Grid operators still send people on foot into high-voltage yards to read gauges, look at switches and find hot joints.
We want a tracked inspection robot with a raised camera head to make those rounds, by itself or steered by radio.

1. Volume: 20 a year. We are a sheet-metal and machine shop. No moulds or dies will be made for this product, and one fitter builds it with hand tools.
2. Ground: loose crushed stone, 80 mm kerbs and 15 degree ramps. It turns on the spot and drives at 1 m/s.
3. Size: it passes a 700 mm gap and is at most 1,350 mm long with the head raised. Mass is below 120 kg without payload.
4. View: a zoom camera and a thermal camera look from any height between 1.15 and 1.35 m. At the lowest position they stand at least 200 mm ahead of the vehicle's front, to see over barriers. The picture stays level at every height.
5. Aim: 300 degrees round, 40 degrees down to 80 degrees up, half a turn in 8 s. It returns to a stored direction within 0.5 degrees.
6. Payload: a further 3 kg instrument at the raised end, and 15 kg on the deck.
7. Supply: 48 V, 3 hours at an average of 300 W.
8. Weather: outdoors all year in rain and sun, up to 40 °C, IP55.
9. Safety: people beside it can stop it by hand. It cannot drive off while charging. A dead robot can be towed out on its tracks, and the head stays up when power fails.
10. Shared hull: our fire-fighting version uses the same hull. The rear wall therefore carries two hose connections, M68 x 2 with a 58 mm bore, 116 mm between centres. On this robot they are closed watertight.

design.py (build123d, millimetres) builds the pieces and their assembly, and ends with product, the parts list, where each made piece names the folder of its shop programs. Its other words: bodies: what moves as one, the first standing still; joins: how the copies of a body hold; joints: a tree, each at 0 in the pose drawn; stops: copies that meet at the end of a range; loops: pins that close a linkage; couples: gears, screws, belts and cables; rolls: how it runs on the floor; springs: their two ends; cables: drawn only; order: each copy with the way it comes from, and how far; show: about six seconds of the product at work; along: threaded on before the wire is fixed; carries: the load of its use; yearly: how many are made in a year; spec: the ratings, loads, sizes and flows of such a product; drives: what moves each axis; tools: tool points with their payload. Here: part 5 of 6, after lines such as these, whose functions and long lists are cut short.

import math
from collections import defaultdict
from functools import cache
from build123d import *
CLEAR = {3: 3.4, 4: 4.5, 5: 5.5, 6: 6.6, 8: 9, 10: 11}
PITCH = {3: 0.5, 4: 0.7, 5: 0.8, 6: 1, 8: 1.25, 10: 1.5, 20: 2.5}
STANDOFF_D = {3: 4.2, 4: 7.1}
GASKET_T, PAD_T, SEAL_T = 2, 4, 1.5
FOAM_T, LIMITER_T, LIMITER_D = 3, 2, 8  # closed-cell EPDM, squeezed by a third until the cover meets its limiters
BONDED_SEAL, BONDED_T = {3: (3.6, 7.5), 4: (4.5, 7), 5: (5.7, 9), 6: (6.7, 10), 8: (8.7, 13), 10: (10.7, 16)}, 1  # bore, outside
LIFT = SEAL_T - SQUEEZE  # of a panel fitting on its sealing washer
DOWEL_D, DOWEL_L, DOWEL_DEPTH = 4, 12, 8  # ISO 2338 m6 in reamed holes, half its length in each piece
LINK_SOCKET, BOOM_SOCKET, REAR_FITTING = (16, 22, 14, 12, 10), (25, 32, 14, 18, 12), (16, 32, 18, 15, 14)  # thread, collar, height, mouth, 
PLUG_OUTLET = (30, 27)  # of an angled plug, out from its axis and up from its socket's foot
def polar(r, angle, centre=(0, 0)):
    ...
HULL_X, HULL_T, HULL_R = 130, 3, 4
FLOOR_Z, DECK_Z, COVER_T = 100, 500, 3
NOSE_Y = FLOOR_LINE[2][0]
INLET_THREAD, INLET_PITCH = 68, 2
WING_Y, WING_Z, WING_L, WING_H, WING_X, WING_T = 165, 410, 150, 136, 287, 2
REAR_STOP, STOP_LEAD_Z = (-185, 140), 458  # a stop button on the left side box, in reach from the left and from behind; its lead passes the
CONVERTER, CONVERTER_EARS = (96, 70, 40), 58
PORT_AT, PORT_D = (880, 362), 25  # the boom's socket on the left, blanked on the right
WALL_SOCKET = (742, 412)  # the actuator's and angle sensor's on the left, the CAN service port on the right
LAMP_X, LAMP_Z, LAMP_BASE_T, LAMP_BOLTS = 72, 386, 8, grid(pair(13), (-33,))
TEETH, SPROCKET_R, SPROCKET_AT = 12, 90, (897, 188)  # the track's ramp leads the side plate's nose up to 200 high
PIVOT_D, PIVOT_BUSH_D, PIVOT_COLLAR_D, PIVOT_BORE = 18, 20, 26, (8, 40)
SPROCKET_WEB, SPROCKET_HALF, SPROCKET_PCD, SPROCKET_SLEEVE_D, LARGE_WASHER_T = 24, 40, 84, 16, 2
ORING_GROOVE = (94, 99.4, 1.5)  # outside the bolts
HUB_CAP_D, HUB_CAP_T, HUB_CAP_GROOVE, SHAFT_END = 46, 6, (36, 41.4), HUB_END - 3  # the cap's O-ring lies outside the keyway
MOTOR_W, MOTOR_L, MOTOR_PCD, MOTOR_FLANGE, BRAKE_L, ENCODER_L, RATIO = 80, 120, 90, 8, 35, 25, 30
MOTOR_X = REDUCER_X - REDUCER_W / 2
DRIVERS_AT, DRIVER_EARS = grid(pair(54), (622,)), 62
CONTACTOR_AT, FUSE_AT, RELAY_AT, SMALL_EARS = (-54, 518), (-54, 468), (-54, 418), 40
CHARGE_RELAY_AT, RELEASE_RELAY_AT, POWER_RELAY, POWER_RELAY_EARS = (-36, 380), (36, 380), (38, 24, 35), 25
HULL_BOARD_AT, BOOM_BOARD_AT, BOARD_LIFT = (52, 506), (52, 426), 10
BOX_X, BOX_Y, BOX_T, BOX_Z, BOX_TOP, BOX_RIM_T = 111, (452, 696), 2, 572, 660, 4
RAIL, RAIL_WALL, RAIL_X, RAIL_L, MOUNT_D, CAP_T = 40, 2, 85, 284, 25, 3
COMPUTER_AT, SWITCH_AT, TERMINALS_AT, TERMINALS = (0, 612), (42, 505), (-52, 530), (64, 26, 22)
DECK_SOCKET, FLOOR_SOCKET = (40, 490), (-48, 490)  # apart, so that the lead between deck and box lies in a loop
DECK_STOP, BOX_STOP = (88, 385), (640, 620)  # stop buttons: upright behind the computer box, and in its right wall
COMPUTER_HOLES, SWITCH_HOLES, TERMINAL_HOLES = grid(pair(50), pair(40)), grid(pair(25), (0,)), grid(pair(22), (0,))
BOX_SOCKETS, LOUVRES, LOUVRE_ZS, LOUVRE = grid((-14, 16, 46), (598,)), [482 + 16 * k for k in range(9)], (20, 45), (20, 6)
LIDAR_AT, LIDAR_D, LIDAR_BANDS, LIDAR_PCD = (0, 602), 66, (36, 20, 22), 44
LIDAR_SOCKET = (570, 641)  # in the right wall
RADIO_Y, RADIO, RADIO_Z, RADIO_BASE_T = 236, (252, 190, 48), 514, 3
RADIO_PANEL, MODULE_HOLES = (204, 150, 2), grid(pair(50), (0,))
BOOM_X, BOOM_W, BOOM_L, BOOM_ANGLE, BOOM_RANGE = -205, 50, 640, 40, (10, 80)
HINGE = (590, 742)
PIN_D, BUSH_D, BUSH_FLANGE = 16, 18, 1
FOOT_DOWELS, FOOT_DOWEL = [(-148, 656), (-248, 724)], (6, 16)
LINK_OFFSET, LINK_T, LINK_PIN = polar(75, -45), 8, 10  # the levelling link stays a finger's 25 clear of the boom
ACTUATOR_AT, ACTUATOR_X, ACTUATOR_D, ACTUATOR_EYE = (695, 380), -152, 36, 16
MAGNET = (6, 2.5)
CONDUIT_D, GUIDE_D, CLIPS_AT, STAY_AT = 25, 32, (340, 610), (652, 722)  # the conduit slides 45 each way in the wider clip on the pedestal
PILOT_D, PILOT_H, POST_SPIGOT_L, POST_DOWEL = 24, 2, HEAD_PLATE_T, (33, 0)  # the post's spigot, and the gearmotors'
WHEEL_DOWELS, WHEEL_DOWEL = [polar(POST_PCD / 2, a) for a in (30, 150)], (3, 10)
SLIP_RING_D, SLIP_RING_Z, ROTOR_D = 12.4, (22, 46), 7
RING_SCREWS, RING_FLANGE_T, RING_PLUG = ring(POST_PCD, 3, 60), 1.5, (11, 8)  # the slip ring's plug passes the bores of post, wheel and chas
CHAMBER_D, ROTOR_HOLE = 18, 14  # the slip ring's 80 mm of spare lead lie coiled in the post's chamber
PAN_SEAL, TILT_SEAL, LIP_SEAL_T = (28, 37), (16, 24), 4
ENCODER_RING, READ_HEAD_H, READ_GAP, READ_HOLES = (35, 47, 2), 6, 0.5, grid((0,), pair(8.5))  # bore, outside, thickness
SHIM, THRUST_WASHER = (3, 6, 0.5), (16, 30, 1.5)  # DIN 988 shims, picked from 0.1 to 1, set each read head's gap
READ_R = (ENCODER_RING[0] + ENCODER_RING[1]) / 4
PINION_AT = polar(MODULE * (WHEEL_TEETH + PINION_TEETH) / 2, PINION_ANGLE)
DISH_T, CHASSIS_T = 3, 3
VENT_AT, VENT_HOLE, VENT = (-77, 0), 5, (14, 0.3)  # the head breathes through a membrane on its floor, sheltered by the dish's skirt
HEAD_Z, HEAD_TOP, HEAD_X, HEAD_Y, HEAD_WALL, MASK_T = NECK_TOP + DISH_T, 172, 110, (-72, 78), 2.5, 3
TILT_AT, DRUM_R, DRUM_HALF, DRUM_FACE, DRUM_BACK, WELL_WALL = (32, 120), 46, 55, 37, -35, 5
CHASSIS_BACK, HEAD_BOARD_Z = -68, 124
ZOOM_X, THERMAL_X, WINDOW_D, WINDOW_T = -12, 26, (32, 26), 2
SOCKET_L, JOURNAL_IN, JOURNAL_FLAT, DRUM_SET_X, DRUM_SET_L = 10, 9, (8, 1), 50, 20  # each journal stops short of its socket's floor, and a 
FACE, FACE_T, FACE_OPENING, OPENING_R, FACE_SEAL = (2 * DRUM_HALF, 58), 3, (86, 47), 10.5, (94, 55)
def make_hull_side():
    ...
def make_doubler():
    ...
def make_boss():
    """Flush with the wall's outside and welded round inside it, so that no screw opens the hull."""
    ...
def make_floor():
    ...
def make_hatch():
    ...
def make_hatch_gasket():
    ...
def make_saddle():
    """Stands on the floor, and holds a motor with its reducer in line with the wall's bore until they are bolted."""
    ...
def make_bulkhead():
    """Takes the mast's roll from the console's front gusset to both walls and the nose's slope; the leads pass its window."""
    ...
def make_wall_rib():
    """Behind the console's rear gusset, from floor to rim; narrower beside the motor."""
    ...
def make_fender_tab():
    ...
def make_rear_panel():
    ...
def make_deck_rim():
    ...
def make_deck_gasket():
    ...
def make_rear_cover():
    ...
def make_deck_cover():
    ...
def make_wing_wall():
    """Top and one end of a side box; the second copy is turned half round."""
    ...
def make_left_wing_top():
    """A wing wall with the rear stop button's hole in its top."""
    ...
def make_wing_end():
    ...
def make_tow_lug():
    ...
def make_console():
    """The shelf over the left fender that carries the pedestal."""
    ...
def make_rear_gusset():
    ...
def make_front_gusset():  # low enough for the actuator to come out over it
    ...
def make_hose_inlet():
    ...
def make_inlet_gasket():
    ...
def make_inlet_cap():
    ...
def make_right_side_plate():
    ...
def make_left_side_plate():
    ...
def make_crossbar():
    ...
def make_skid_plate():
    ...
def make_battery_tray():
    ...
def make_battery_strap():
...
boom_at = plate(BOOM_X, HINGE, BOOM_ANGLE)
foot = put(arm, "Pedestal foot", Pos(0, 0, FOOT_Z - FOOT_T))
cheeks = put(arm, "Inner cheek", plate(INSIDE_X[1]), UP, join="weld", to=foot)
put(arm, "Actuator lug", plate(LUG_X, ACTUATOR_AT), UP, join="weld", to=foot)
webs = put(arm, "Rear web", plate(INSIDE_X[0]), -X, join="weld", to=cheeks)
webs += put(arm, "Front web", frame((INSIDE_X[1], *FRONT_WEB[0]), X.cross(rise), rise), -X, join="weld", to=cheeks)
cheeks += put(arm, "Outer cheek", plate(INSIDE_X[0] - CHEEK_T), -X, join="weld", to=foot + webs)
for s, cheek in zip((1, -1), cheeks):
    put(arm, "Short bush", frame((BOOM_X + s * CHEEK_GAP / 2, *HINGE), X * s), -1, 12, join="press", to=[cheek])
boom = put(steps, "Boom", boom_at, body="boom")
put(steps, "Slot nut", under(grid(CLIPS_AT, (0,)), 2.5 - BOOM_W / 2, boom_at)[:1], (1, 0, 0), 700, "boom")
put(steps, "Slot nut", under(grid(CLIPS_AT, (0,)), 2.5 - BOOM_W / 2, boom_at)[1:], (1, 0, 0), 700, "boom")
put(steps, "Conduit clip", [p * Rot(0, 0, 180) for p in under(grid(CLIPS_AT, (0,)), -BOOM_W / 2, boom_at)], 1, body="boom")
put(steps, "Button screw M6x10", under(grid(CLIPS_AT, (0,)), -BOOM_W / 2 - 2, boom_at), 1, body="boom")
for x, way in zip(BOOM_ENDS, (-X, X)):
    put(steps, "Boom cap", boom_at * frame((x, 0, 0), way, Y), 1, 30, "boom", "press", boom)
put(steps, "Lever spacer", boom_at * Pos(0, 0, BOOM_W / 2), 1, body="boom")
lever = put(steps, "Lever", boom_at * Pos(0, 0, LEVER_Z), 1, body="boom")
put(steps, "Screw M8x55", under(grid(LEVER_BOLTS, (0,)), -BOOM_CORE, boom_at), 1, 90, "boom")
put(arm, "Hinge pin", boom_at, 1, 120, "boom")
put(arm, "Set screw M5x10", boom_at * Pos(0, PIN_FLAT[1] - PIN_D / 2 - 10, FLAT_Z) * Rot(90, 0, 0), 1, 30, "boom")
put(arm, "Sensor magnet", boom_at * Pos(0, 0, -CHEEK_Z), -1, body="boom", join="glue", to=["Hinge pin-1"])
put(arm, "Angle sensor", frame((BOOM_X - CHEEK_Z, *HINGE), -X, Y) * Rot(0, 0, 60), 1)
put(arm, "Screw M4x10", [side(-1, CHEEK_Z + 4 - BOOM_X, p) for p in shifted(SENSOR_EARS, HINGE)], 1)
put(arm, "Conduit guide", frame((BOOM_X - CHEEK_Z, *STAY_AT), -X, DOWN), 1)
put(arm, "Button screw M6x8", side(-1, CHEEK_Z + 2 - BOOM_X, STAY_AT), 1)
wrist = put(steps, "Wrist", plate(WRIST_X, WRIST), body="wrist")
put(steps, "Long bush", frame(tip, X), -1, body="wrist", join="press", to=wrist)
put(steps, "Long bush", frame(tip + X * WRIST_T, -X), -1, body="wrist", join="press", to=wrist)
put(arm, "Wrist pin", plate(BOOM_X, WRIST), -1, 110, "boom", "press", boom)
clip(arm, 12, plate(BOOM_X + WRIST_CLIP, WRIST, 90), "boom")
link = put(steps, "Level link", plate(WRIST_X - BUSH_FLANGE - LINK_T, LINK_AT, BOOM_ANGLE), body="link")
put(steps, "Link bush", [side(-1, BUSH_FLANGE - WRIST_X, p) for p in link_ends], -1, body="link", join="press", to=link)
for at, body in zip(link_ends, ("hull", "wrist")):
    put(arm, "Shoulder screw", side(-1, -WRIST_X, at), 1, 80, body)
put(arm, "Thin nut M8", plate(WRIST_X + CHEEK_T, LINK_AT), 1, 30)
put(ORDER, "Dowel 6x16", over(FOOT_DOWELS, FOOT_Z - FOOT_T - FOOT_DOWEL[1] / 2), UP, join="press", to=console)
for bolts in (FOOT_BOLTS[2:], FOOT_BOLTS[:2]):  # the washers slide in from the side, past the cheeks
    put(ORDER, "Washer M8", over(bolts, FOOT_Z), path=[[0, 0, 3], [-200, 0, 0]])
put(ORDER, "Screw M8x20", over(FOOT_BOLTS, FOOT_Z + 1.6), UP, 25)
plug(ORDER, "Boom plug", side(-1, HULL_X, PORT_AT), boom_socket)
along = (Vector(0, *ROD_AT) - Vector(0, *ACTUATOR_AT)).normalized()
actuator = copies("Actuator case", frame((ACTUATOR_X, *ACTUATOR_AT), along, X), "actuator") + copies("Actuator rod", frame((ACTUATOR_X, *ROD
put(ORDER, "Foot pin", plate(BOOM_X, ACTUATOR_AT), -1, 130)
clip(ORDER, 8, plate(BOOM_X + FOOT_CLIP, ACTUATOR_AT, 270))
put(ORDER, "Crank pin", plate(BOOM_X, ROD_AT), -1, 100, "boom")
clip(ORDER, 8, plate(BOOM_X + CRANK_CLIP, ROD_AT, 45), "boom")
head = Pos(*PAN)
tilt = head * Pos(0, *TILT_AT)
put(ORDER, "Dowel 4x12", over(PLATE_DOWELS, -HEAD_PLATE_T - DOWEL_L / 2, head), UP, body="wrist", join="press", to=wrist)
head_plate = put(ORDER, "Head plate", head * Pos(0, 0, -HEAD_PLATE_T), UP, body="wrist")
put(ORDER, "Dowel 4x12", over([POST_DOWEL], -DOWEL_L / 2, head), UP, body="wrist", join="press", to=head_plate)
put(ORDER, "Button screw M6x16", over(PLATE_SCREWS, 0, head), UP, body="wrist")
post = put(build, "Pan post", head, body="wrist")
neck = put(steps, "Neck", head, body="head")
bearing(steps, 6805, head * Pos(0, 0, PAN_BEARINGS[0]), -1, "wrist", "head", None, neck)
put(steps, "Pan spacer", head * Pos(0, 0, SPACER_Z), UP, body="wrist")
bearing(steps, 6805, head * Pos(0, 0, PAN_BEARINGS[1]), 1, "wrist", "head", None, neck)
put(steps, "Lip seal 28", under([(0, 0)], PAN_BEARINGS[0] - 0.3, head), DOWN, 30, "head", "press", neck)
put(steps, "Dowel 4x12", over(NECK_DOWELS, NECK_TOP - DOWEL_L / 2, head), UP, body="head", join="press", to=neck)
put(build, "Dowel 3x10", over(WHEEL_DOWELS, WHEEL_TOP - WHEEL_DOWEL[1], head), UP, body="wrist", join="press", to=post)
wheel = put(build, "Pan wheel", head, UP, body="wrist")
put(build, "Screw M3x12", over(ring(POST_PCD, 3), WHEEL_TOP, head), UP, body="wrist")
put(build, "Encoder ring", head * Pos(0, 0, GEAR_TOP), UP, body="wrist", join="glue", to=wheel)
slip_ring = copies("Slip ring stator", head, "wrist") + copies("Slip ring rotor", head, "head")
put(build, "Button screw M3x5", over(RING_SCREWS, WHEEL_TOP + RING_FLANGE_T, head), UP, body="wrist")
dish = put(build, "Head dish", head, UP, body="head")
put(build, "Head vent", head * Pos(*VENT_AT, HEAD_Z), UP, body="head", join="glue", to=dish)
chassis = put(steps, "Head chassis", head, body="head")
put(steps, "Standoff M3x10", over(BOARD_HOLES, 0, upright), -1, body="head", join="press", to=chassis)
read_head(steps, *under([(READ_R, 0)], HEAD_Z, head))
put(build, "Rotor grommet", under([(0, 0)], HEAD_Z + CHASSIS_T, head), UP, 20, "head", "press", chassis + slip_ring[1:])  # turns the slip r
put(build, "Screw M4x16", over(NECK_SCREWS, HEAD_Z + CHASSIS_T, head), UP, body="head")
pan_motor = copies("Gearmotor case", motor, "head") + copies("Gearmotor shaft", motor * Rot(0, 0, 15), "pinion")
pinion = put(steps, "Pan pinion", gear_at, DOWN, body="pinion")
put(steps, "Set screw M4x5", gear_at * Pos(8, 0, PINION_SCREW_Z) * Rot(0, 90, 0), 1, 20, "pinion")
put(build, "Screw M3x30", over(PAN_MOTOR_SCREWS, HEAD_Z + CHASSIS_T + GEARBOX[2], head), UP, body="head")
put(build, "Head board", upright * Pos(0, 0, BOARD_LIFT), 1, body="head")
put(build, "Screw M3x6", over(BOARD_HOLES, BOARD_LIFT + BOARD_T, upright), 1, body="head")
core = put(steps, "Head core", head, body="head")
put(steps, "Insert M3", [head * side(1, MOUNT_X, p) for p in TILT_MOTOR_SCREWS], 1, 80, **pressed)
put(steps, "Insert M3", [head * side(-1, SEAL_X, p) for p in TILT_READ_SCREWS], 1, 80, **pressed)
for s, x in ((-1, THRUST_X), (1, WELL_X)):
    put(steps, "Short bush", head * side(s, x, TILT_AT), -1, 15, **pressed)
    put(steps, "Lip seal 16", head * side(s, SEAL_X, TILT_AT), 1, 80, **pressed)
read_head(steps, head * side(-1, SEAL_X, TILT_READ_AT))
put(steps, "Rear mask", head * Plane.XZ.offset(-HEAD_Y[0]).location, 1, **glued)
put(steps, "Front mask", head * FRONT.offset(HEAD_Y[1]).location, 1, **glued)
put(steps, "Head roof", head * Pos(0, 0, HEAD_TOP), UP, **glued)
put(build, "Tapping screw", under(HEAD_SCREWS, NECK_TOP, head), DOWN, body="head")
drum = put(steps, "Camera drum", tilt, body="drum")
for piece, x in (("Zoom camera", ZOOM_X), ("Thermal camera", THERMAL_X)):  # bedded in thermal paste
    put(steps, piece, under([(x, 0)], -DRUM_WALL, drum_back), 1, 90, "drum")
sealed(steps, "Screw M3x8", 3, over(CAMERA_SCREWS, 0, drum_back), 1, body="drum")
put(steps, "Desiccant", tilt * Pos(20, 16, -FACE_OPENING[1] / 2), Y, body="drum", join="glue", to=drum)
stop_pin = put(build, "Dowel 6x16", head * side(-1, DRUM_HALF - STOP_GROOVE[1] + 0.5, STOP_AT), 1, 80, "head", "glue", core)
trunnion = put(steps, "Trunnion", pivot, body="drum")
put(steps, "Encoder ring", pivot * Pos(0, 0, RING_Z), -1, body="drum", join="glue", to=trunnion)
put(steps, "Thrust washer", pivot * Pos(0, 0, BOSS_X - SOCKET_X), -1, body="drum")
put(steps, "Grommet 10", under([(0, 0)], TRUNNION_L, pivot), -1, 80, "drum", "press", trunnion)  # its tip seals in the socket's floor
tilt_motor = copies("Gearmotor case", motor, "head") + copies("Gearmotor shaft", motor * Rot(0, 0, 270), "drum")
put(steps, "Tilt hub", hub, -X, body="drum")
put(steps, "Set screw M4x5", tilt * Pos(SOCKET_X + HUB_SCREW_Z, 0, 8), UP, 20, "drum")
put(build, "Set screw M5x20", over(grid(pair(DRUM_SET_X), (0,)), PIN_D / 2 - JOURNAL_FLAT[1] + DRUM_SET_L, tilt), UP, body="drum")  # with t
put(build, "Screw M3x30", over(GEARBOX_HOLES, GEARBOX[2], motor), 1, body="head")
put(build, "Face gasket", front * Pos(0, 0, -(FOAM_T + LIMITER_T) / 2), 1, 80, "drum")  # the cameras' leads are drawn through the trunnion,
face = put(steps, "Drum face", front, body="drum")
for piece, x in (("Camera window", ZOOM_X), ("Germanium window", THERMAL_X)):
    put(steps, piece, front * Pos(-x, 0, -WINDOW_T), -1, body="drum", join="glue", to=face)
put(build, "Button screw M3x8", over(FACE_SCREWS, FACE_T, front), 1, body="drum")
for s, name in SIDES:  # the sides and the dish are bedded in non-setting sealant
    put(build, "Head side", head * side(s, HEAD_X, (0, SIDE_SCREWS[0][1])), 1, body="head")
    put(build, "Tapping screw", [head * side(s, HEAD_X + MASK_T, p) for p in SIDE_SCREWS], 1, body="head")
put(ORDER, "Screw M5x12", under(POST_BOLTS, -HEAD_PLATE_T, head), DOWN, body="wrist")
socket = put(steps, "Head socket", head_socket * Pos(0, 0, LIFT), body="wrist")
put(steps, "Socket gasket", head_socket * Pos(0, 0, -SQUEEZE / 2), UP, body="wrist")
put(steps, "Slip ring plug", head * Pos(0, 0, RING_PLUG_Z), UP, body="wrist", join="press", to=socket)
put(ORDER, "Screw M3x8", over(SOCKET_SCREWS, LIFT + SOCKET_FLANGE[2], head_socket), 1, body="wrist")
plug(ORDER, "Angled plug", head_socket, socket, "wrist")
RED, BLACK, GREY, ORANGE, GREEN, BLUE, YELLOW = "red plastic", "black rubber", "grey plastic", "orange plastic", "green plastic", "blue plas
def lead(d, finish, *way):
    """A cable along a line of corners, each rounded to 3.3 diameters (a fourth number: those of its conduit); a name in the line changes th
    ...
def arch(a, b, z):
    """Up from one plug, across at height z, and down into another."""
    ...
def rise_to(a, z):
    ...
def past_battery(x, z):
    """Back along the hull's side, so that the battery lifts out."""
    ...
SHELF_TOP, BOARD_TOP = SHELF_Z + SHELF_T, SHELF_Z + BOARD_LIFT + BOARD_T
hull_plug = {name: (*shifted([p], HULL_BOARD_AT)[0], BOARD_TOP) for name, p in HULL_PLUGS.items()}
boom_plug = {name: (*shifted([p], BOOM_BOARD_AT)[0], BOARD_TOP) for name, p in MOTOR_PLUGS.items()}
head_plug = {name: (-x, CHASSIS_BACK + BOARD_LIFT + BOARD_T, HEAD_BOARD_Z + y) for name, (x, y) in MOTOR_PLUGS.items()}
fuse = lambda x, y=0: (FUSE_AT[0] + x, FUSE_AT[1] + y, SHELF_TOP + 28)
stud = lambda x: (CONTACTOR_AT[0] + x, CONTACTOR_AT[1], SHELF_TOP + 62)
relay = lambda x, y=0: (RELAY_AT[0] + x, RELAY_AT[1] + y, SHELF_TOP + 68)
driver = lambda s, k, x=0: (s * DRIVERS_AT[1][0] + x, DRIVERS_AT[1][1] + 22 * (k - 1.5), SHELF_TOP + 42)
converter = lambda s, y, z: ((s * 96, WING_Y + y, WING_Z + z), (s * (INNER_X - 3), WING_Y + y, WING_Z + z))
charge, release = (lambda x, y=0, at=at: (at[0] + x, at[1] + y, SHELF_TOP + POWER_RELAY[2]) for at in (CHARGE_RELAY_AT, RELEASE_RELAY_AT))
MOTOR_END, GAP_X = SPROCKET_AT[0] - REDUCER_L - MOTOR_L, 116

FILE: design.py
for s, name in SIDES:
    lead(5, RED, *arch(stud(-12), driver(s, 0, -3), 396))
    lead(5, BLACK, *arch(fuse(22, 8 + 5 * s), driver(s, 0, 3), 408))
    lead(4, GREY, *rise_to(fuse(6 * s, 12), WING_Z + 20), past_battery(s * 96, WING_Z + 20)[0], *converter(s, -30, 20))  # fed from the key switch's return core
    lead(5, GREY, *rise_to(hull_plug["24 V" if s < 0 else "12 V"], WING_Z), past_battery(s * 96, WING_Z)[0], *converter(s, 30, 0))
    y = driver(s, 3)[1]
    lead(8, ORANGE, *rise_to(driver(s, 3), 366), (s * GAP_X, y, 366), (s * GAP_X, y, 272), (s * (MOTOR_X + 20), y, SPROCKET_AT[1] + 34))
    y = MOTOR_END - BRAKE_L - ENCODER_L / 2
    lead(5, GREEN, *rise_to(driver(s, 2), 354), (s * GAP_X, y, 354), (s * GAP_X, y, 266), (s * (MOTOR_X + 14.5), y, SPROCKET_AT[1] + 25))
    y = MOTOR_END - BRAKE_L / 2
    lead(4, BLACK, *rise_to(release(9 + 3 * s, 5), 372), (s * (GAP_X - 26), y, 372), (s * GAP_X, y, 372), (s * GAP_X, y, 268), (s * (MOTOR_X + 18.5), y, SPROCKET_AT[1] + 32))  # square to the wall, clear of its rib
    lead(4, BLACK, *rise_to(hull_plug["lamps"], 420), (s * 30, 720, 420), (s * 30, 800, 420), (s * LAMP_X, 930, LAMP_Z), (s * LAMP_X, NOSE_Y, LAMP_Z))
    lead(4, GREY, *arch(hull_plug["drivers"], driver(s, 1), 380))

# Stop circuit, boards and sockets
lead(5, GREY, *arch(hull_plug["relay"], relay(11), 384))
lead(3, BLACK, *arch(relay(-8), charge(-13), 374))
lead(3, BLACK, *rise_to(charge(13), 374), (CONTACTOR_AT[0], CONTACTOR_AT[1] - 15, 374), (CONTACTOR_AT[0], CONTACTOR_AT[1] - 15, SHELF_TOP + 52))
button = lambda y: (DECK_STOP[0], DECK_STOP[1] + y, DECK_Z + LIFT - 40)
under_deck = lambda x, y=0: (DECK_SOCKET[0] + x, DECK_SOCKET[1] + y, DECK_Z + LIFT - LINK_SOCKET[4])
lead(4, YELLOW, *arch(relay(-14), button(-4), 432))
lead(4, YELLOW, *arch(button(4), under_deck(3, -4), 440))
lead(3, YELLOW, *rise_to(relay(15, -4), 420), past_battery(-112, 420)[0], (-112, REAR_STOP[1], STOP_LEAD_Z), (REAR_STOP[0] + PORT_D / 2, REAR_STOP[1], STOP_LEAD_Z))
lead(5, GREY, *arch(hull_plug["boom"], boom_plug["in"], 340))
for d, name, z in ((5, "motor A", 444), (4, "motor B", 452)):
    lead(d, BLACK, *rise_to(boom_plug[name], z), (-80, 680, z), (-80, *WALL_SOCKET), (9 - LIFT - HULL_X, *WALL_SOCKET))
lead(5, GREEN, *rise_to(hull_plug["computer"], 436), (80, 680, 436), (80, *WALL_SOCKET), (HULL_X + LIFT - 9, *WALL_SOCKET))
foot_end, wall_plug = Vector(ACTUATOR_X, *ACTUATOR_AT) + along * 75, (-HULL_X - LIFT - 4, *WALL_SOCKET)
lead(4, BLACK, wall_plug, (ACTUATOR_X - 4, *WALL_SOCKET), (ACTUATOR_X - 4, WALL_SOCKET[0], 470), "actuator", foot_end + along.cross(X) * 44, foot_end + along.cross(X) * ACTUATOR_D / 2)
sensor_x = BOOM_X - CHEEK_Z - 4
lead(3, BLACK, wall_plug, (BOOM_X - 12, *WALL_SOCKET), (BOOM_X - 12, 622, 668), (sensor_x, 618, 686), (sensor_x, HINGE[0], 696), (sensor_x, HINGE[0], HINGE[1] - 15))

# Deck boxes; the leads from the hull hang in a loop, so that the deck cover can be lifted and laid aside, and the link to the box lies in another, so that the box floats
lead(6, BLACK, *rise_to(hull_plug["computer"], 400), (hull_plug["computer"][0], 690, 400), (-30, 690, 450), (*under_deck(0, 4)[:2], 450), under_deck(0, 4))
low, high = DECK_Z + LIFT + PLUG_OUTLET[1], BOX_Z - BOX_T - LIFT - PLUG_OUTLET[1]
lead(9, BLACK, (DECK_SOCKET[0], DECK_SOCKET[1] + PLUG_OUTLET[0], low), (DECK_SOCKET[0], 630, low), (FLOOR_SOCKET[0], 630, high), (FLOOR_SOCKET[0], FLOOR_SOCKET[1] + PLUG_OUTLET[0], high))
in_box = lambda x, y: (FLOOR_SOCKET[0] + x, FLOOR_SOCKET[1] + y, BOX_Z - BOX_T - LIFT + LINK_SOCKET[4])
terminal = lambda x: (TERMINALS_AT[0] + x, TERMINALS_AT[1], BOX_Z + BOX_T + TERMINALS[2])
switch_top, computer_back = BOX_Z + BOX_T + 26, COMPUTER_AT[1] - 55
lead(5, RED, *arch(in_box(-4, -2), terminal(-26), 624))
lead(3, GREEN, *rise_to(in_box(0, 4), 612), (FLOOR_SOCKET[0], computer_back, 612))
lead(4, YELLOW, *arch(in_box(4, 2), (80, BOX_STOP[0], BOX_STOP[1] + PORT_D / 2), 647))
lead(4, BLUE, *arch(in_box(2, -4), (*SWITCH_AT, switch_top), 630))
lead(4, RED, *rise_to(terminal(-6), 620), (terminal(-6)[0], computer_back, 620))
lead(3, RED, *rise_to(terminal(-16), LIDAR_SOCKET[1] + 3), (76, LIDAR_SOCKET[0], LIDAR_SOCKET[1] + 3), (BOX_X + LIFT - 9, LIDAR_SOCKET[0], LIDAR_SOCKET[1] + 3))
lead(3, RED, *arch(terminal(10), (NAV_LEAD[0] - 3.6, NAV_LEAD[1], BOX_TOP), 640))
lead(3, RED, *arch(terminal(26), (12, SWITCH_AT[1] + 20, switch_top), 616))
lead(4, GREY, (20, computer_back, 618), (20, SWITCH_AT[1] + 14, 618), (20, SWITCH_AT[1] + 14, switch_top))
lead(4, GREY, (60, SWITCH_AT[1] - 14, switch_top), (60, SWITCH_AT[1] - 14, LIDAR_SOCKET[1]), (76, *LIDAR_SOCKET), (BOX_X + LIFT - 9, *LIDAR_SOCKET))
lead(4, GREY, (*NAV_LEAD, BOX_Z + BOX_T + 55), (*NAV_LEAD, BOX_TOP))
aerial = BOX_SOCKETS[1]
lead(3, GREY, (aerial[0], BOX_Y[0] - LIFT + 9, aerial[1]), (aerial[0], SWITCH_AT[1] - 27, aerial[1]))
lead(3, RED, *rise_to(terminal(18), 624), (aerial[0], 471, 624), (aerial[0], 471, aerial[1] + 3), (aerial[0], BOX_Y[0] - LIFT + 9, aerial[1] + 3))
lead(5, BLACK, (*polar(LIDAR_D / 2 - 5, -60, LIDAR_AT), BOX_TOP + 8), (84, 474, BOX_TOP + 3), (BOX_X + 10, 500, BOX_TOP + 3), (BOX_X + 34, 530, 645), (BOX_X + 34, *LIDAR_SOCKET), (BOX_X + LIFT + 4, *LIDAR_SOCKET))
entry = (RADIO_LEAD[0], RADIO_Z + RADIO_LEAD[1])
lead(3, YELLOW, (aerial[0], BOX_Y[0] - LIFT - 4, aerial[1]), (aerial[0], BOX_Y[0] - 40, aerial[1]), (entry[0], RADIO_Y + 125, entry[1]), (entry[0], RADIO_Y + 70, entry[1]), (entry[0], RADIO_Y + 56, RADIO_Z + 18), (entry[0], RADIO_Y + 45, RADIO_Z + 18))

# Up the boom: two leads in a conduit, whose loop on the fender gives the slack; a slip ring takes them through the pan axis, and they twist in the trunnion
on_boom = lambda s: (boom_at * Pos(s, clip_centre(CONDUIT_D)[0], -BOOM_W / 2 - clip_centre(CONDUIT_D)[1])).position
stay = (BOOM_X - CHEEK_Z - clip_centre(GUIDE_D)[1], STAY_AT[0] - clip_centre(GUIDE_D)[0])
in_head = lambda *points: [(head * Pos(*p)).position for p in points]
conduit = [(-310, *PORT_AT), (-260, 672, 368), (*stay, 640), (*stay, STAY_AT[1] - 20), "boom", on_boom(128), on_boom(CLIPS_AT[0]), on_boom(CLIPS_AT[1] + 14)]
boom_plug_end, port_back = (-HULL_X - LIFT - BOOM_PLUG_END, *PORT_AT), BOOM_SOCKET[4] - HULL_X - LIFT
lead(CONDUIT_D, BLACK, boom_plug_end, *conduit)
inside = [c if isinstance(c, str) else (*c, CONDUIT_D) for c in conduit]
plug_z = -POST_SPIGOT_L - LIFT - PLUG_OUTLET[1]
for d, finish, x, start in ((6, BLACK, -2.5, rise_to(boom_plug["out"], 436)), (5, BLUE, 3, (*rise_to(under_deck(-4, -3), 456), (under_deck(-4)[0], 400, 456), (-14, 400, 440)))):
    lead(d, finish, *start, (4 * x - 14, 720, 436), (4 * x - 14, PORT_AT[0] + 2 * x, PORT_AT[1]), (port_back, PORT_AT[0] + 2 * x, PORT_AT[1]))
    lead(d, finish, boom_plug_end, *inside, on_boom(BOOM_L + 20), "wrist", *in_head((-120, 72, -48), (x, 72, plug_z), (x, PLUG_OUTLET[0], plug_z)))
    lead(d - 2, finish, "wrist", *in_head((x, 0, RING_PLUG_Z + RING_PLUG[1]), (x, 0, SLIP_RING_Z[0])))
rotor_top = HEAD_Z + CHASSIS_T + 2
lead(4, BLACK, "head", *in_head((-1.5, 0, rotor_top), (-1.5, 0, 66), (-5, -16, 93), (head_plug["in"][0], -36, HEAD_BOARD_Z - 22), head_plug["in"]))
pan_plug, tilt_plug, camera_plug = (head_plug[name] for name in ("motor A", "motor B", "out"))
lead(4, GREY, "head", *in_head(pan_plug, (pan_plug[0], PINION_AT[1], pan_plug[2]), (pan_plug[0], PINION_AT[1], HEAD_Z + CHASSIS_T + 27)))
lead(3, GREY, "head", *in_head((READ_R, 0, HEAD_Z), (READ_R, 0, 66), (READ_R, -16, 92), (pan_plug[0] - 6, -40, pan_plug[2]), (pan_plug[0] - 6, *pan_plug[1:])))
lead(4, GREY, "head", *in_head(tilt_plug, (tilt_plug[0], -34, tilt_plug[2]), (56, -34, TILT_AT[1]), (MOUNT_X + 1, -34, TILT_AT[1])))
lead(3, GREY, "head", *in_head((-SEAL_X - 3, TILT_READ_AT[0] - 5, TILT_AT[1]), (-SEAL_X - 3, -28, TILT_AT[1]), (0, -28, 134), (tilt_plug[0] - 6, -42, tilt_plug[2]), (tilt_plug[0] - 6, *tilt_plug[1:])))
to_drum = lambda z: [*in_head((-92, TILT_AT[0], TILT_AT[1] + z)), "drum", *in_head((ZOOM_X - 20, TILT_AT[0], TILT_AT[1] + z))]
lead(3, BLACK, "head", *in_head(camera_plug, (camera_plug[0], -34, camera_plug[2]), (-92, -34, 130)), *to_drum(1.6))
lead(3, BLUE, "head", *in_head((2, 0, rotor_top), (2, 0, 66), (-2, -18, 92), (-92, -26, 108)), *to_drum(-1.6))
lead(2, BLACK, "drum", *[(tilt * Pos(*p)).position for p in ((ZOOM_X + 20, 12, 14), (THERMAL_X - 9, 12, 14), (THERMAL_X - 9, 4, 14))])


def thread(male, d, pitch, start, end, at=(0, 0), plane=Plane.XY):
    return {"male": male, "d": d, "pitch": pitch, "from": list(plane.from_local_coords((*at, start))), "to": list(plane.from_local_coords((*at, end)))}


def tapped(points, start=0, end=8):
    return [thread(False, 4, PITCH[4], start, end, p) for p in points]


MOTOR = "brushless servo motor 48 V 750 W, 2.4 Nm at 3000 rpm, 80 frame, with 24 V spring brake and encoder"
REDUCER = "right-angle planetary reducer 30:1, 25 mm hollow shaft, 130 Nm"
ACTUATOR = "tubular linear actuator 24 V 1000 N, 100 mm stroke, self-locking screw, limit switches, IP66"
GEARMOTOR = "worm gear motor 24 V 10 W, 3 Nm at 15 rpm, self-locking, with encoder"
DAMPER = "coil-over shock absorber, 140 mm eye to eye, 37 mm stroke, 12 N/mm"
LIDAR = "spinning 3D lidar 12 V 14 W, IP68"
RELAY = "flanged relay, coil 24 V, two change-over contacts of 10 A at 60 V DC"
SLIP_RING = "capsule slip ring 12.4 mm, 12 ways of 2 A, for 100 Mbit Ethernet"


if __name__ == "__main__":
    assembly = Compound(children=[
        *[p * make_hull_side() for p in AT["Hull side"]],  # Hull side
        *[p * make_floor() for p in AT["Floor"]],  # Floor
        *[p * make_rear_panel() for p in AT["Rear panel"]],  # Rear panel
        *[p * make_deck_rim() for p in AT["Deck rim"]],  # Deck rim
        *[p * make_wing_wall() for p in AT["Wing wall"]],  # Wing wall
        *[p * make_left_wing_top() for p in AT["Left wing top"]],  # Left wing top
        *[p * make_wing_end() for p in AT["Wing end"]],  # Wing end
        *[p * make_tow_lug() for p in AT["Tow lug"]],  # Tow lug
        *[p * make_console() for p in AT["Console"]],  # Console
        *[p * make_rear_gusset() for p in AT["Rear gusset"]],  # Rear gusset
        *[p * make_front_gusset() for p in AT["Front gusset"]],  # Front gusset
        *[p * make_doubler() for p in AT["Doubler"]],  # Doubler
        *[p * make_saddle() for p in AT["Saddle"]],  # Saddle
        *[p * make_bulkhead() for p in AT["Bulkhead"]],  # Bulkhead
        *[p * make_wall_rib() for p in AT["Wall rib"]],  # Wall rib
        *[p * make_fender_tab() for p in AT["Fender tab"]],  # Fender tab

        *[p * make_boss() for p in AT["Boss"]],  # Boss
        *[p * make_deck_gasket() for p in AT["Deck gasket"]],  # Deck gasket
        *[p * make_rear_cover() for p in AT["Rear cover"]],  # Rear cover
        *[p * make_deck_cover() for p in AT["Deck cover"]],  # Deck cover
        *[p * make_hatch() for p in AT["Hatch"]],  # Hatch
        *[p * make_hatch_gasket() for p in AT["Hatch gasket"]],  # Hatch gasket
        *[p * make_hose_inlet() for p in AT["Hose inlet"]],  # Hose inlet
        *[p * make_inlet_gasket() for p in AT["Inlet gasket"]],  # Inlet gasket
        *[p * make_inlet_cap() for p in AT["Inlet cap"]],  # Inlet cap
        *[p * make_left_side_plate() for p in AT["Left side plate"]],  # Left side plate
        *[p * make_right_side_plate() for p in AT["Right side plate"]],  # Right side plate
        *[p * make_crossbar() for p in AT["Crossbar"]],  # Crossbar
        *[p * make_skid_plate() for p in AT["Skid plate"]],  # Skid plate
        *[p * make_battery_tray() for p in AT["Battery tray"]],  # Battery tray
        *[p * make_battery_strap() for p in AT["Battery strap"]],  # Battery strap
        *[p * make_battery_pad() for p in AT["Battery pad"]],  # Battery pad
        *[p * make_shelf_post() for p in AT["Shelf post"]],  # Shelf post
        *[p * make_shelf() for p in AT["Shelf"]],  # Shelf
        *[p * make_hull_board() for p in AT["Hull board"]],  # Hull board
        *[p * make_motor_board() for p in AT["Motor board"]],  # Motor board
        *[p * make_head_board() for p in AT["Head board"]],  # Head board
        *[p * make_track_frame() for p in AT["Track frame"]],  # Track frame
        *[p * make_tension_lug() for p in AT["Tension lug"]],  # Tension lug
        *[p * make_frame_rib() for p in AT["Frame rib"]],  # Frame rib
        *[p * make_slide_plate() for p in AT["Slide plate"]],  # Slide plate
        *[p * make_pivot_pin() for p in AT["Pivot pin"]],  # Pivot pin
        *[p * make_damper_pin() for p in AT["Damper pin"]],  # Damper pin
        *[p * make_roller_axle() for p in AT["Roller axle"]],  # Roller axle
        *[p * make_plate_spacer() for p in AT["Plate spacer"]],  # Plate spacer
        *[p * make_wheel_axle() for p in AT["Wheel axle"]],  # Wheel axle
        *[p * make_idler_axle() for p in AT["Idler axle"]],  # Idler axle
        *[p * make_swing_arm() for p in AT["Swing arm"]],  # Swing arm
        *[p * make_road_wheel() for p in AT["Road wheel"]],  # Road wheel
        *[p * make_idler() for p in AT["Idler"]],  # Idler
        *[p * make_bearing_housing() for p in AT["Bearing housing"]],  # Bearing housing
        *[p * make_drive_shaft() for p in AT["Drive shaft"]],  # Drive shaft
        *[p * make_sprocket_hub() for p in AT["Sprocket hub"]],  # Sprocket hub
        *[p * make_hub_cap() for p in AT["Hub cap"]],  # Hub cap
        *[p * make_sprocket_half() for p in AT["Sprocket half"]],  # Sprocket half
        *[p * make_sprocket_sleeve() for p in AT["Sprocket sleeve"]],  # Sprocket sleeve
        *[p * make_pedestal_foot() for p in AT["Pedestal foot"]],  # Pedestal foot
        *[p * make_outer_cheek() for p in AT["Outer cheek"]],  # Outer cheek
        *[p * make_inner_cheek() for p in AT["Inner cheek"]],  # Inner cheek
        *[p * make_rear_web() for p in AT["Rear web"]],  # Rear web
        *[p * make_front_web() for p in AT["Front web"]],  # Front web
        *[p * make_actuator_lug() for p in AT["Actuator lug"]],  # Actuator lug
        *[p * make_boom() for p in AT["Boom"]],  # Boom
        *[p * make_lever() for p in AT["Lever"]],  # Lever
        *[p * make_lever_spacer() for p in AT["Lever spacer"]],  # Lever spacer
        *[p * make_level_link() for p in AT["Level link"]],  # Level link
        *[p * make_wrist() for p in AT["Wrist"]],  # Wrist
        *[p * make_head_plate() for p in AT["Head plate"]],  # Head plate
        *[p * make_hinge_pin() for p in AT["Hinge pin"]],  # Hinge pin
        *[p * make_wrist_pin() for p in AT["Wrist pin"]],  # Wrist pin
        *[p * make_foot_pin() for p in AT["Foot pin"]],  # Foot pin
        *[p * make_crank_pin() for p in AT["Crank pin"]],  # Crank pin
        *[p * make_pan_post() for p in AT["Pan post"]],  # Pan post
        *[p * make_pan_spacer() for p in AT["Pan spacer"]],  # Pan spacer
        *[p * make_neck() for p in AT["Neck"]],  # Neck
        *[p * make_pan_wheel() for p in AT["Pan wheel"]],  # Pan wheel
        *[p * make_pan_pinion() for p in AT["Pan pinion"]],  # Pan pinion
        *[p * make_head_dish() for p in AT["Head dish"]],  # Head dish
        *[p * make_head_chassis() for p in AT["Head chassis"]],  # Head chassis
        *[p * make_head_core() for p in AT["Head core"]],  # Head core
        *[p * make_rear_mask() for p in AT["Rear mask"]],  # Rear mask
        *[p * make_front_mask() for p in AT["Front mask"]],  # Front mask
        *[p * make_head_roof() for p in AT["Head roof"]],  # Head roof
        *[p * make_head_side() for p in AT["Head side"]],  # Head side
        *[p * make_camera_drum() for p in AT["Camera drum"]],  # Camera drum
        *[p * make_drum_face() for p in AT["Drum face"]],  # Drum face
        *[p * make_face_gasket() for p in AT["Face gasket"]],  # Face gasket
        *[p * make_trunnion() for p in AT["Trunnion"]],  # Trunnion
        *[p * make_tilt_hub() for p in AT["Tilt hub"]],  # Tilt hub
        *[p * make_computer_box() for p in AT["Computer box"]],  # Computer box
        *[p * make_box_tray() for p in AT["Box tray"]],  # Box tray
        *[p * make_box_rim() for p in AT["Box rim"]],  # Box rim
        *[p * make_box_gasket() for p in AT["Box gasket"]],  # Box gasket
        *[p * make_box_filter() for p in AT["Box filter"]],  # Box filter
        *[p * make_box_lid() for p in AT["Box lid"]],  # Box lid
        *[p * make_camera_shade() for p in AT["Camera shade"]],  # Camera shade
        *[p * make_deck_rail() for p in AT["Deck rail"]],  # Deck rail
        *[p * make_radio_base() for p in AT["Radio base"]],  # Radio base
        *[p * make_radio_cover() for p in AT["Radio cover"]],  # Radio cover
        *[p * make_radio_panel() for p in AT["Radio panel"]],  # Radio panel
        *[p * make_cap_screw(3, 6) for p in AT["Screw M3x6"]],  # Screw M3x6
        *[p * make_cap_screw(3, 8) for p in AT["Screw M3x8"]],  # Screw M3x8
        *[p * make_cap_screw(3, 12) for p in AT["Screw M3x12"]],  # Screw M3x12
        *[p * make_cap_screw(3, 30) for p in AT["Screw M3x30"]],  # Screw M3x30
        *[p * make_cap_screw(4, 8) for p in AT["Screw M4x8"]],  # Screw M4x8
        *[p * make_cap_screw(4, 10) for p in AT["Screw M4x10"]],  # Screw M4x10
        *[p * make_cap_screw(4, 16) for p in AT["Screw M4x16"]],  # Screw M4x16
        *[p * make_cap_screw(5, 12) for p in AT["Screw M5x12"]],  # Screw M5x12
        *[p * make_cap_screw(6, 12) for p in AT["Screw M6x12"]],  # Screw M6x12
        *[p * make_cap_screw(6, 16) for p in AT["Screw M6x16"]],  # Screw M6x16
        *[p * make_cap_screw(6, 20) for p in AT["Screw M6x20"]],  # Screw M6x20
        *[p * make_cap_screw(6, 50) for p in AT["Screw M6x50"]],  # Screw M6x50
        *[p * make_cap_screw(8, 16) for p in AT["Screw M8x16"]],  # Screw M8x16
        *[p * make_cap_screw(8, 20) for p in AT["Screw M8x20"]],  # Screw M8x20
        *[p * make_cap_screw(8, 30) for p in AT["Screw M8x30"]],  # Screw M8x30
        *[p * make_cap_screw(8, 55) for p in AT["Screw M8x55"]],  # Screw M8x55
        *[p * make_cap_screw(8, 65) for p in AT["Screw M8x65"]],  # Screw M8x65
        *[p * make_cap_screw(10, 30) for p in AT["Screw M10x30"]],  # Screw M10x30
        *[p * make_hex_screw(10, 80, 16, 6.4) for p in AT["Screw M10x80"]],  # Screw M10x80
        *[p * make_button_screw(3, 5) for p in AT["Button screw M3x5"]],  # Button screw M3x5
        *[p * make_button_screw(3, 8) for p in AT["Button screw M3x8"]],  # Button screw M3x8
        *[p * make_button_screw(4, 8) for p in AT["Button screw M4x8"]],  # Button screw M4x8
        *[p * make_button_screw(4, 10) for p in AT["Button screw M4x10"]],  # Button screw M4x10
        *[p * make_button_screw(5, 12) for p in AT["Button screw M5x12"]],  # Button screw M5x12
        *[p * make_button_screw(6, 8) for p in AT["Button screw M6x8"]],  # Button screw M6x8
        *[p * make_button_screw(6, 10) for p in AT["Button screw M6x10"]],  # Button screw M6x10
        *[p * make_button_screw(6, 12) for p in AT["Button screw M6x12"]],  # Button screw M6x12
        *[p * make_button_screw(6, 16) for p in AT["Button screw M6x16"]],  # Button screw M6x16
        *[p * make_button_screw(8, 12) for p in AT["Button screw M8x12"]],  # Button screw M8x12
        *[p * make_tapping_screw() for p in AT["Tapping screw"]],  # Tapping screw
        *[p * make_set_screw(4, 5) for p in AT["Set screw M4x5"]],  # Set screw M4x5
        *[p * make_set_screw(5, 10) for p in AT["Set screw M5x10"]],  # Set screw M5x10
        *[p * make_set_screw(5, DRUM_SET_L) for p in AT["Set screw M5x20"]],  # Set screw M5x20
        *[p * make_shoulder_screw(10) for p in AT["Shoulder screw"]],  # Shoulder screw
        *[p * make_dowel(*WHEEL_DOWEL) for p in AT["Dowel 3x10"]],  # Dowel 3x10
        *[p * make_dowel(DOWEL_D, DOWEL_L) for p in AT["Dowel 4x12"]],  # Dowel 4x12
        *[p * make_dowel(*FOOT_DOWEL) for p in AT["Dowel 6x16"]],  # Dowel 6x16
        *[p * make_nut(6, 10, 5.2, 1.8) for p in AT["Nut M6"]],  # Nut M6
        *[p * make_nut(8, 13, 6.8, 2.4) for p in AT["Nut M8"]],  # Nut M8
        *[p * make_nut(20, 30, 18) for p in AT["Nut M20"]],  # Nut M20
        *[p * make_nut(8, 13, 4) for p in AT["Thin nut M8"]],  # Thin nut M8
        *[p * make_nut(12, 15, 3.5) for p in AT["Lock nut M12"]],  # Lock nut M12
        *[p * make_nut(16, 20, 3.5) for p in AT["Lock nut M16"]],  # Lock nut M16
        *[p * make_nut(25, 30, 3.5) for p in AT["Lock nut M25"]],  # Lock nut M25
        *[p * make_washer(8.4, 16, 1.6) for p in AT["Washer M8"]],  # Washer M8
        *[p * make_washer(8.4, 24, LARGE_WASHER_T) for p in AT["Large washer M8"]],  # Large washer M8
        *[p * make_washer(21, 37, 3) for p in AT["Washer M20"]],  # Washer M20
        *[p * make_washer(*SHIM) for p in AT["Shim"]],  # Shim
        *[p * make_clinch_nut(4) for p in AT["Clinch nut M4"]],  # Clinch nut M4
        *[p * make_clinch_nut(6) for p in AT["Clinch nut M6"]],  # Clinch nut M6
        *[p * make_washer(*BONDED_SEAL[3], BONDED_T) for p in AT["Bonded seal M3"]],  # Bonded seal M3
        *[p * make_washer(*BONDED_SEAL[4], BONDED_T) for p in AT["Bonded seal M4"]],  # Bonded seal M4
        *[p * make_washer(*BONDED_SEAL[5], BONDED_T) for p in AT["Bonded seal M5"]],  # Bonded seal M5
        *[p * make_washer(*BONDED_SEAL[6], BONDED_T) for p in AT["Bonded seal M6"]],  # Bonded seal M6
        *[p * make_washer(*BONDED_SEAL[8], BONDED_T) for p in AT["Bonded seal M8"]],  # Bonded seal M8
        *[p * make_washer(*BONDED_SEAL[10], BONDED_T) for p in AT["Bonded seal M10"]],  # Bonded seal M10
        *[p * make_washer(5.3, LIMITER_D, LIMITER_T) for p in AT["Limiter"]],  # Limiter
        *[p * make_washer(3, STANDOFF_D[3], BOARD_LIFT) for p in AT["Standoff M3x10"]],  # Standoff M3x10
        *[p * make_blind_standoff() for p in AT["Blind standoff"]],  # Blind standoff
        *[p * make_weld_stud() for p in AT["Weld stud"]],  # Weld stud
        *[p * make_insert() for p in AT["Insert M3"]],  # Insert M3
        *[p * make_e_clip(8) for p in AT["E-clip 8"]],  # E-clip 8
        *[p * make_e_clip(12) for p in AT["E-clip 12"]],  # E-clip 12
        *[p * make_circlip(20) for p in AT["Circlip 20"]],  # Circlip 20
        *[p * make_circlip(25) for p in AT["Circlip 25"]],  # Circlip 25
        *[p * make_inner_ring(6202) for p in AT["Bearing 6202 inner ring"]],  # Bearing 6202 inner ring
        *[p * make_outer_ring(6202) for p in AT["Bearing 6202 outer ring"]],  # Bearing 6202 outer ring
        *[p * make_inner_ring(6204) for p in AT["Bearing 6204 inner ring"]],  # Bearing 6204 inner ring
        *[p * make_outer_ring(6204) for p in AT["Bearing 6204 outer ring"]],  # Bearing 6204 outer ring
        *[p * make_inner_ring(6205) for p in AT["Bearing 6205 inner ring"]],  # Bearing 6205 inner ring
        *[p * make_outer_ring(6205) for p in AT["Bearing 6205 outer ring"]],  # Bearing 6205 outer ring
        *[p * make_inner_ring(6805) for p in AT["Bearing 6805 inner ring"]],  # Bearing 6805 inner ring
        *[p * make_outer_ring(6805) for p in AT["Bearing 6805 outer ring"]],  # Bearing 6805 outer ring
        *[p * make_bush(PIN_D + 0.05, BUSH_D, 24, 11) for p in AT["Long bush"]],  # Long bush
        *[p * make_bush(PIN_D + 0.05, BUSH_D, 24, 5) for p in AT["Short bush"]],  # Short bush
        *[p * make_bush(PIVOT_D + 0.05, PIVOT_BUSH_D, PIVOT_COLLAR_D, 11) for p in AT["Pivot bush"]],  # Pivot bush
        *[p * make_bush(LINK_PIN, LINK_PIN + 2, 18, LINK_T) for p in AT["Link bush"]],  # Link bush
        *[p * make_washer(*THRUST_WASHER) for p in AT["Thrust washer"]],  # Thrust washer
        *[p * make_bush(7, TRUNNION_BORE, 14, TRUNNION_L + SOCKET_X - FACE_OPENING[0] / 2) for p in AT["Grommet 10"]],  # Grommet 10

        *[p * make_bush(ROTOR_D - 0.25, ROTOR_HOLE, ROTOR_HOLE + 4, CHASSIS_T) for p in AT["Rotor grommet"]],  # Rotor grommet
        *[p * make_bush(3, 5, 8, 4) for p in AT["Grommet 5"]],  # Grommet 5
        *[p * make_slip_ring_stator() for p in AT["Slip ring stator"]],  # Slip ring stator
        *[p * make_slip_ring_rotor() for p in AT["Slip ring rotor"]],  # Slip ring rotor
        *[p * make_disc(*RING_PLUG) for p in AT["Slip ring plug"]],  # Slip ring plug
        *[p * make_end_cap(BOOM_W, 11.8, 8) for p in AT["Boom cap"]],  # Boom cap
        *[p * make_end_cap(RAIL, RAIL - 2 * RAIL_WALL, 12) for p in AT["Rail cap"]],  # Rail cap
        *[p * make_washer(CLEAR[6], SLEEVE_D, RAIL - RAIL_WALL) for p in AT["Rail sleeve"]],  # Rail sleeve
        *[p * make_washer(12, 17, SEAL_T) for p in AT["Sealing washer M12"]],  # Sealing washer M12
        *[p * make_washer(16, 22, SEAL_T) for p in AT["Sealing washer M16"]],  # Sealing washer M16
        *[p * make_washer(25, 32, SEAL_T) for p in AT["Sealing washer M25"]],  # Sealing washer M25
        *[p * make_shaft_seal() for p in AT["Shaft seal"]],  # Shaft seal
        *[p * make_lip_seal(PAN_SEAL[0], 2 * NECK_SEAT) for p in AT["Lip seal 28"]],  # Lip seal 28
        *[p * make_lip_seal(2 * JOURNAL_R, TILT_SEAL[1]) for p in AT["Lip seal 16"]],  # Lip seal 16
        *[p * make_o_ring(ORING_GROOVE[0]) for p in AT["O-ring 94"]],  # O-ring 94
        *[p * make_o_ring(HUB_CAP_GROOVE[0]) for p in AT["O-ring 36"]],  # O-ring 36
        *[p * make_o_ring(16) for p in AT["O-ring 16"]],  # O-ring 16
        *[p * make_key() for p in AT["Key"]],  # Key
        *[p * make_blanking_plug() for p in AT["Blanking plug"]],  # Blanking plug
        *[p * make_slot_nut() for p in AT["Slot nut"]],  # Slot nut
        *[p * make_p_clip(CONDUIT_D) for p in AT["Conduit clip"]],  # Conduit clip
        *[p * make_p_clip(GUIDE_D) for p in AT["Conduit guide"]],  # Conduit guide
        *[p * make_rubber_mount() for p in AT["Rubber mount"]],  # Rubber mount
        *[p * make_bumper() for p in AT["Bumper"]],  # Bumper
        *[p * make_track() for p in AT["Track"]],  # Track
        *[p * make_damper_body() for p in AT["Damper body"]],  # Damper body
        *[p * make_damper_rod() for p in AT["Damper rod"]],  # Damper rod
        *[p * make_damper_spring() for p in AT["Damper spring"]],  # Damper spring
        *[p * make_reducer_case() for p in AT["Reducer case"]],  # Reducer case
        *[p * make_reducer_output() for p in AT["Reducer output"]],  # Reducer output
        *[p * make_reducer_input() for p in AT["Reducer input"]],  # Reducer input
        *[p * make_motor_stator() for p in AT["Motor stator"]],  # Motor stator
        *[p * make_motor_rotor() for p in AT["Motor rotor"]],  # Motor rotor
        *[p * make_motor_brake() for p in AT["Motor brake"]],  # Motor brake
        *[p * make_motor_encoder() for p in AT["Motor encoder"]],  # Motor encoder
        *[p * make_actuator_case() for p in AT["Actuator case"]],  # Actuator case
        *[p * make_actuator_rod() for p in AT["Actuator rod"]],  # Actuator rod
        *[p * make_angle_sensor() for p in AT["Angle sensor"]],  # Angle sensor
        *[p * make_disc(MAGNET[0] - 0.1, MAGNET[1]) for p in AT["Sensor magnet"]],  # Sensor magnet
        *[p * make_washer(*ENCODER_RING) for p in AT["Encoder ring"]],  # Encoder ring
        *[p * make_read_head() for p in AT["Read head"]],  # Read head
        *[p * make_gearmotor_case() for p in AT["Gearmotor case"]],  # Gearmotor case
        *[p * make_gearmotor_shaft() for p in AT["Gearmotor shaft"]],  # Gearmotor shaft
        *[p * make_camera(40, 44, 46, 30) for p in AT["Zoom camera"]],  # Zoom camera
        *[p * make_camera(32, 32, 36, 24) for p in AT["Thermal camera"]],  # Thermal camera
        *[p * make_disc(WINDOW_D[0], WINDOW_T) for p in AT["Camera window"]],  # Camera window
        *[p * make_disc(WINDOW_D[1], WINDOW_T) for p in AT["Germanium window"]],  # Germanium window
        *[p * make_desiccant() for p in AT["Desiccant"]],  # Desiccant
        *[p * make_disc(*VENT) for p in AT["Head vent"]],  # Head vent
        *[p * make_battery() for p in AT["Battery"]],  # Battery
        *[p * make_flanged_unit((112, 92, 34), DRIVER_EARS, 0, 4) for p in AT["Servo driver"]],  # Servo driver
        *[p * make_contactor() for p in AT["Contactor"]],  # Contactor
        *[p * make_flanged_unit((66, 44, 28), SMALL_EARS) for p in AT["Fuse block"]],  # Fuse block
        *[p * make_flanged_unit((68, 45, 60), SMALL_EARS, 0, 2) for p in AT["Safety relay"]],  # Safety relay
        *[p * make_flanged_unit(POWER_RELAY, POWER_RELAY_EARS) for p in AT["Charge relay"]],  # Charge relay
        *[p * make_flanged_unit(POWER_RELAY, POWER_RELAY_EARS) for p in AT["Release relay"]],  # Release relay
        *[p * make_flanged_unit(CONVERTER, CONVERTER_EARS, 7) for p in AT["Converter 24 V"]],  # Converter 24 V
        *[p * make_flanged_unit(CONVERTER, CONVERTER_EARS, 7) for p in AT["Converter 12 V"]],  # Converter 12 V
        *[p * make_cased_unit((130, 110, 55), tuple(COMPUTER_HOLES), 9) for p in AT["Computer"]],  # Computer
        *[p * make_cased_unit((76, 54, 26), tuple(SWITCH_HOLES)) for p in AT["Ethernet switch"]],  # Ethernet switch
        *[p * make_cased_unit(TERMINALS, tuple(TERMINAL_HOLES)) for p in AT["Terminal block"]],  # Terminal block
        *[p * make_cased_unit((130, 90, 26), tuple(MODULE_HOLES), 7) for p in AT["Radio module"]],  # Radio module
        *[p * make_nav_camera() for p in AT["Navigation camera"]],  # Navigation camera
        *[p * make_lidar_base() for p in AT["Lidar base"]],  # Lidar base
        *[p * make_disc(LIDAR_D - 1, LIDAR_BANDS[1]) for p in AT["Lidar window"]],  # Lidar window
        *[p * make_lidar_cap() for p in AT["Lidar cap"]],  # Lidar cap
        *[p * make_panel_fitting(*REAR_FITTING) for p in AT["Charge socket"]],  # Charge socket
        *[p * make_socket_cap() for p in AT["Socket cap"]],  # Socket cap
        *[p * make_panel_fitting(*REAR_FITTING) for p in AT["Key switch"]],  # Key switch
        *[p * make_panel_fitting(12, 22, 13, 9, 10) for p in AT["Breather"]],  # Breather
        *[p * make_panel_fitting(12, 17, 11, 8, 9) for p in AT["Panel socket"]],  # Panel socket
        *[p * make_panel_fitting(*LINK_SOCKET) for p in AT["Link socket"]],  # Link socket
        *[p * make_head_socket() for p in AT["Head socket"]],  # Head socket
        *[p * make_socket_gasket() for p in AT["Socket gasket"]],  # Socket gasket
        *[p * make_angled_plug() for p in AT["Angled plug"]],  # Angled plug
        *[p * make_panel_fitting(*BOOM_SOCKET) for p in AT["Boom socket"]],  # Boom socket
        *[p * make_boom_plug() for p in AT["Boom plug"]],  # Boom plug
        *[p * make_stop_button() for p in AT["Stop button"]],  # Stop button
        *[p * make_lamp() for p in AT["Lamp"]],  # Lamp
    ])

product = {
    "name": "Tracked substation inspection robot",
    "yearly": 20,
    "pieces": {
        "Hull side": dict(folder="hull_side", material="aluminium 5052-H32", finish="#8b8f97 paint"),
        "Floor": dict(folder="floor", material="aluminium 5052-H32", finish="#8b8f97 paint"),
        "Rear panel": dict(folder="rear_panel", material="aluminium 5052-H32", finish="#8b8f97 paint"),
        "Deck rim": dict(folder="deck_rim", material="aluminium 5052-H32", finish="#8b8f97 paint"),
        "Wing wall": dict(folder="wing_wall", material="aluminium 5052-H32", finish="#8b8f97 paint"),
        "Left wing top": dict(folder="left_wing_top", material="aluminium 5052-H32", finish="#8b8f97 paint"),
        "Wing end": dict(folder="wing_end", material="aluminium 5052-H32", finish="#8b8f97 paint"),
        "Tow lug": dict(folder="tow_lug", material="aluminium 5052-H32", finish="#8b8f97 paint"),
        "Console": dict(folder="console", material="aluminium 5052-H32", finish="#8b8f97 paint"),
        "Rear gusset": dict(folder="rear_gusset", material="aluminium 5052-H32", finish="#8b8f97 paint"),
        "Front gusset": dict(folder="front_gusset", material="aluminium 5052-H32", finish="#8b8f97 paint"),
        "Doubler": dict(folder="doubler", material="aluminium 5052-H32", finish="#8b8f97 paint"),
        "Saddle": dict(folder="saddle", material="aluminium 5052-H32", finish="#8b8f97 paint"),
        "Bulkhead": dict(folder="bulkhead", material="aluminium 5052-H32", finish="#8b8f97 paint"),
        "Wall rib": dict(folder="wall_rib", material="aluminium 5052-H32", finish="#8b8f97 paint"),
        "Fender tab": dict(folder="fender_tab", material="aluminium 5052-H32", finish="#8b8f97 paint"),
        "Boss": dict(folder="boss", material="aluminium 6061-T6", finish="#8b8f97 paint"),
        "Deck gasket": dict(folder="deck_gasket", material="foam", finish="black foam"),
        "Rear cover": dict(folder="rear_cover", material="aluminium 5052-H32", finish="#8b8f97 paint"),
        "Deck cover": dict(folder="deck_cover", material="aluminium 5052-H32", finish="#8b8f97 paint"),
        "Hatch": dict(folder="hatch", material="aluminium 5052-H32", finish="#8b8f97 paint"),
        "Hatch gasket": dict(folder="hatch_gasket", material="foam", finish="black foam"),
        "Hose inlet": dict(folder="hose_inlet", material="aluminium 6061-T6", finish="aluminium", threads=[thread(True, INLET_THREAD, INLET_PITCH, -4, -17), thread(False, INLET_THREAD, INLET_PITCH, 14, 6)]),
        "Inlet gasket": dict(folder="inlet_gasket", material="rubber EPDM", finish="black rubber"),
        "Inlet cap": dict(folder="inlet_cap", material="acetal (POM)", finish="black plastic", threads=[thread(False, INLET_THREAD, INLET_PITCH, 0, -12)]),
        "Left side plate": dict(folder="left_side_plate", material="aluminium 5052-H32", finish="#8b8f97 paint"),
        "Right side plate": dict(folder="right_side_plate", material="aluminium 5052-H32", finish="#8b8f97 paint"),
        "Crossbar": dict(folder="crossbar", material="aluminium 6061-T6", finish="aluminium"),
        "Skid plate": dict(folder="skid_plate", material="aluminium 5052-H32", finish="aluminium"),
        "Battery tray": dict(folder="battery_tray", material="aluminium 5052-H32", finish="#8b8f97 paint"),
        "Battery strap": dict(folder="battery_strap", material="stainless steel 304", finish="stainless steel"),
        "Battery pad": dict(folder="battery_pad", material="foam", finish="black foam"),
        "Shelf post": dict(folder="shelf_post", material="aluminium 6061-T6", finish="aluminium"),
        "Shelf": dict(folder="shelf", material="aluminium 5052-H32", finish="aluminium"),
        "Hull board": dict(folder="hull_board", material="FR4", finish="green plastic"),
        "Motor board": dict(folder="motor_board", material="FR4", finish="green plastic"),
        "Head board": dict(folder="head_board", material="FR4", finish="green plastic"),
        "Track frame": dict(folder="track_frame", material="structural steel S355", finish="#8b8f97 paint"),
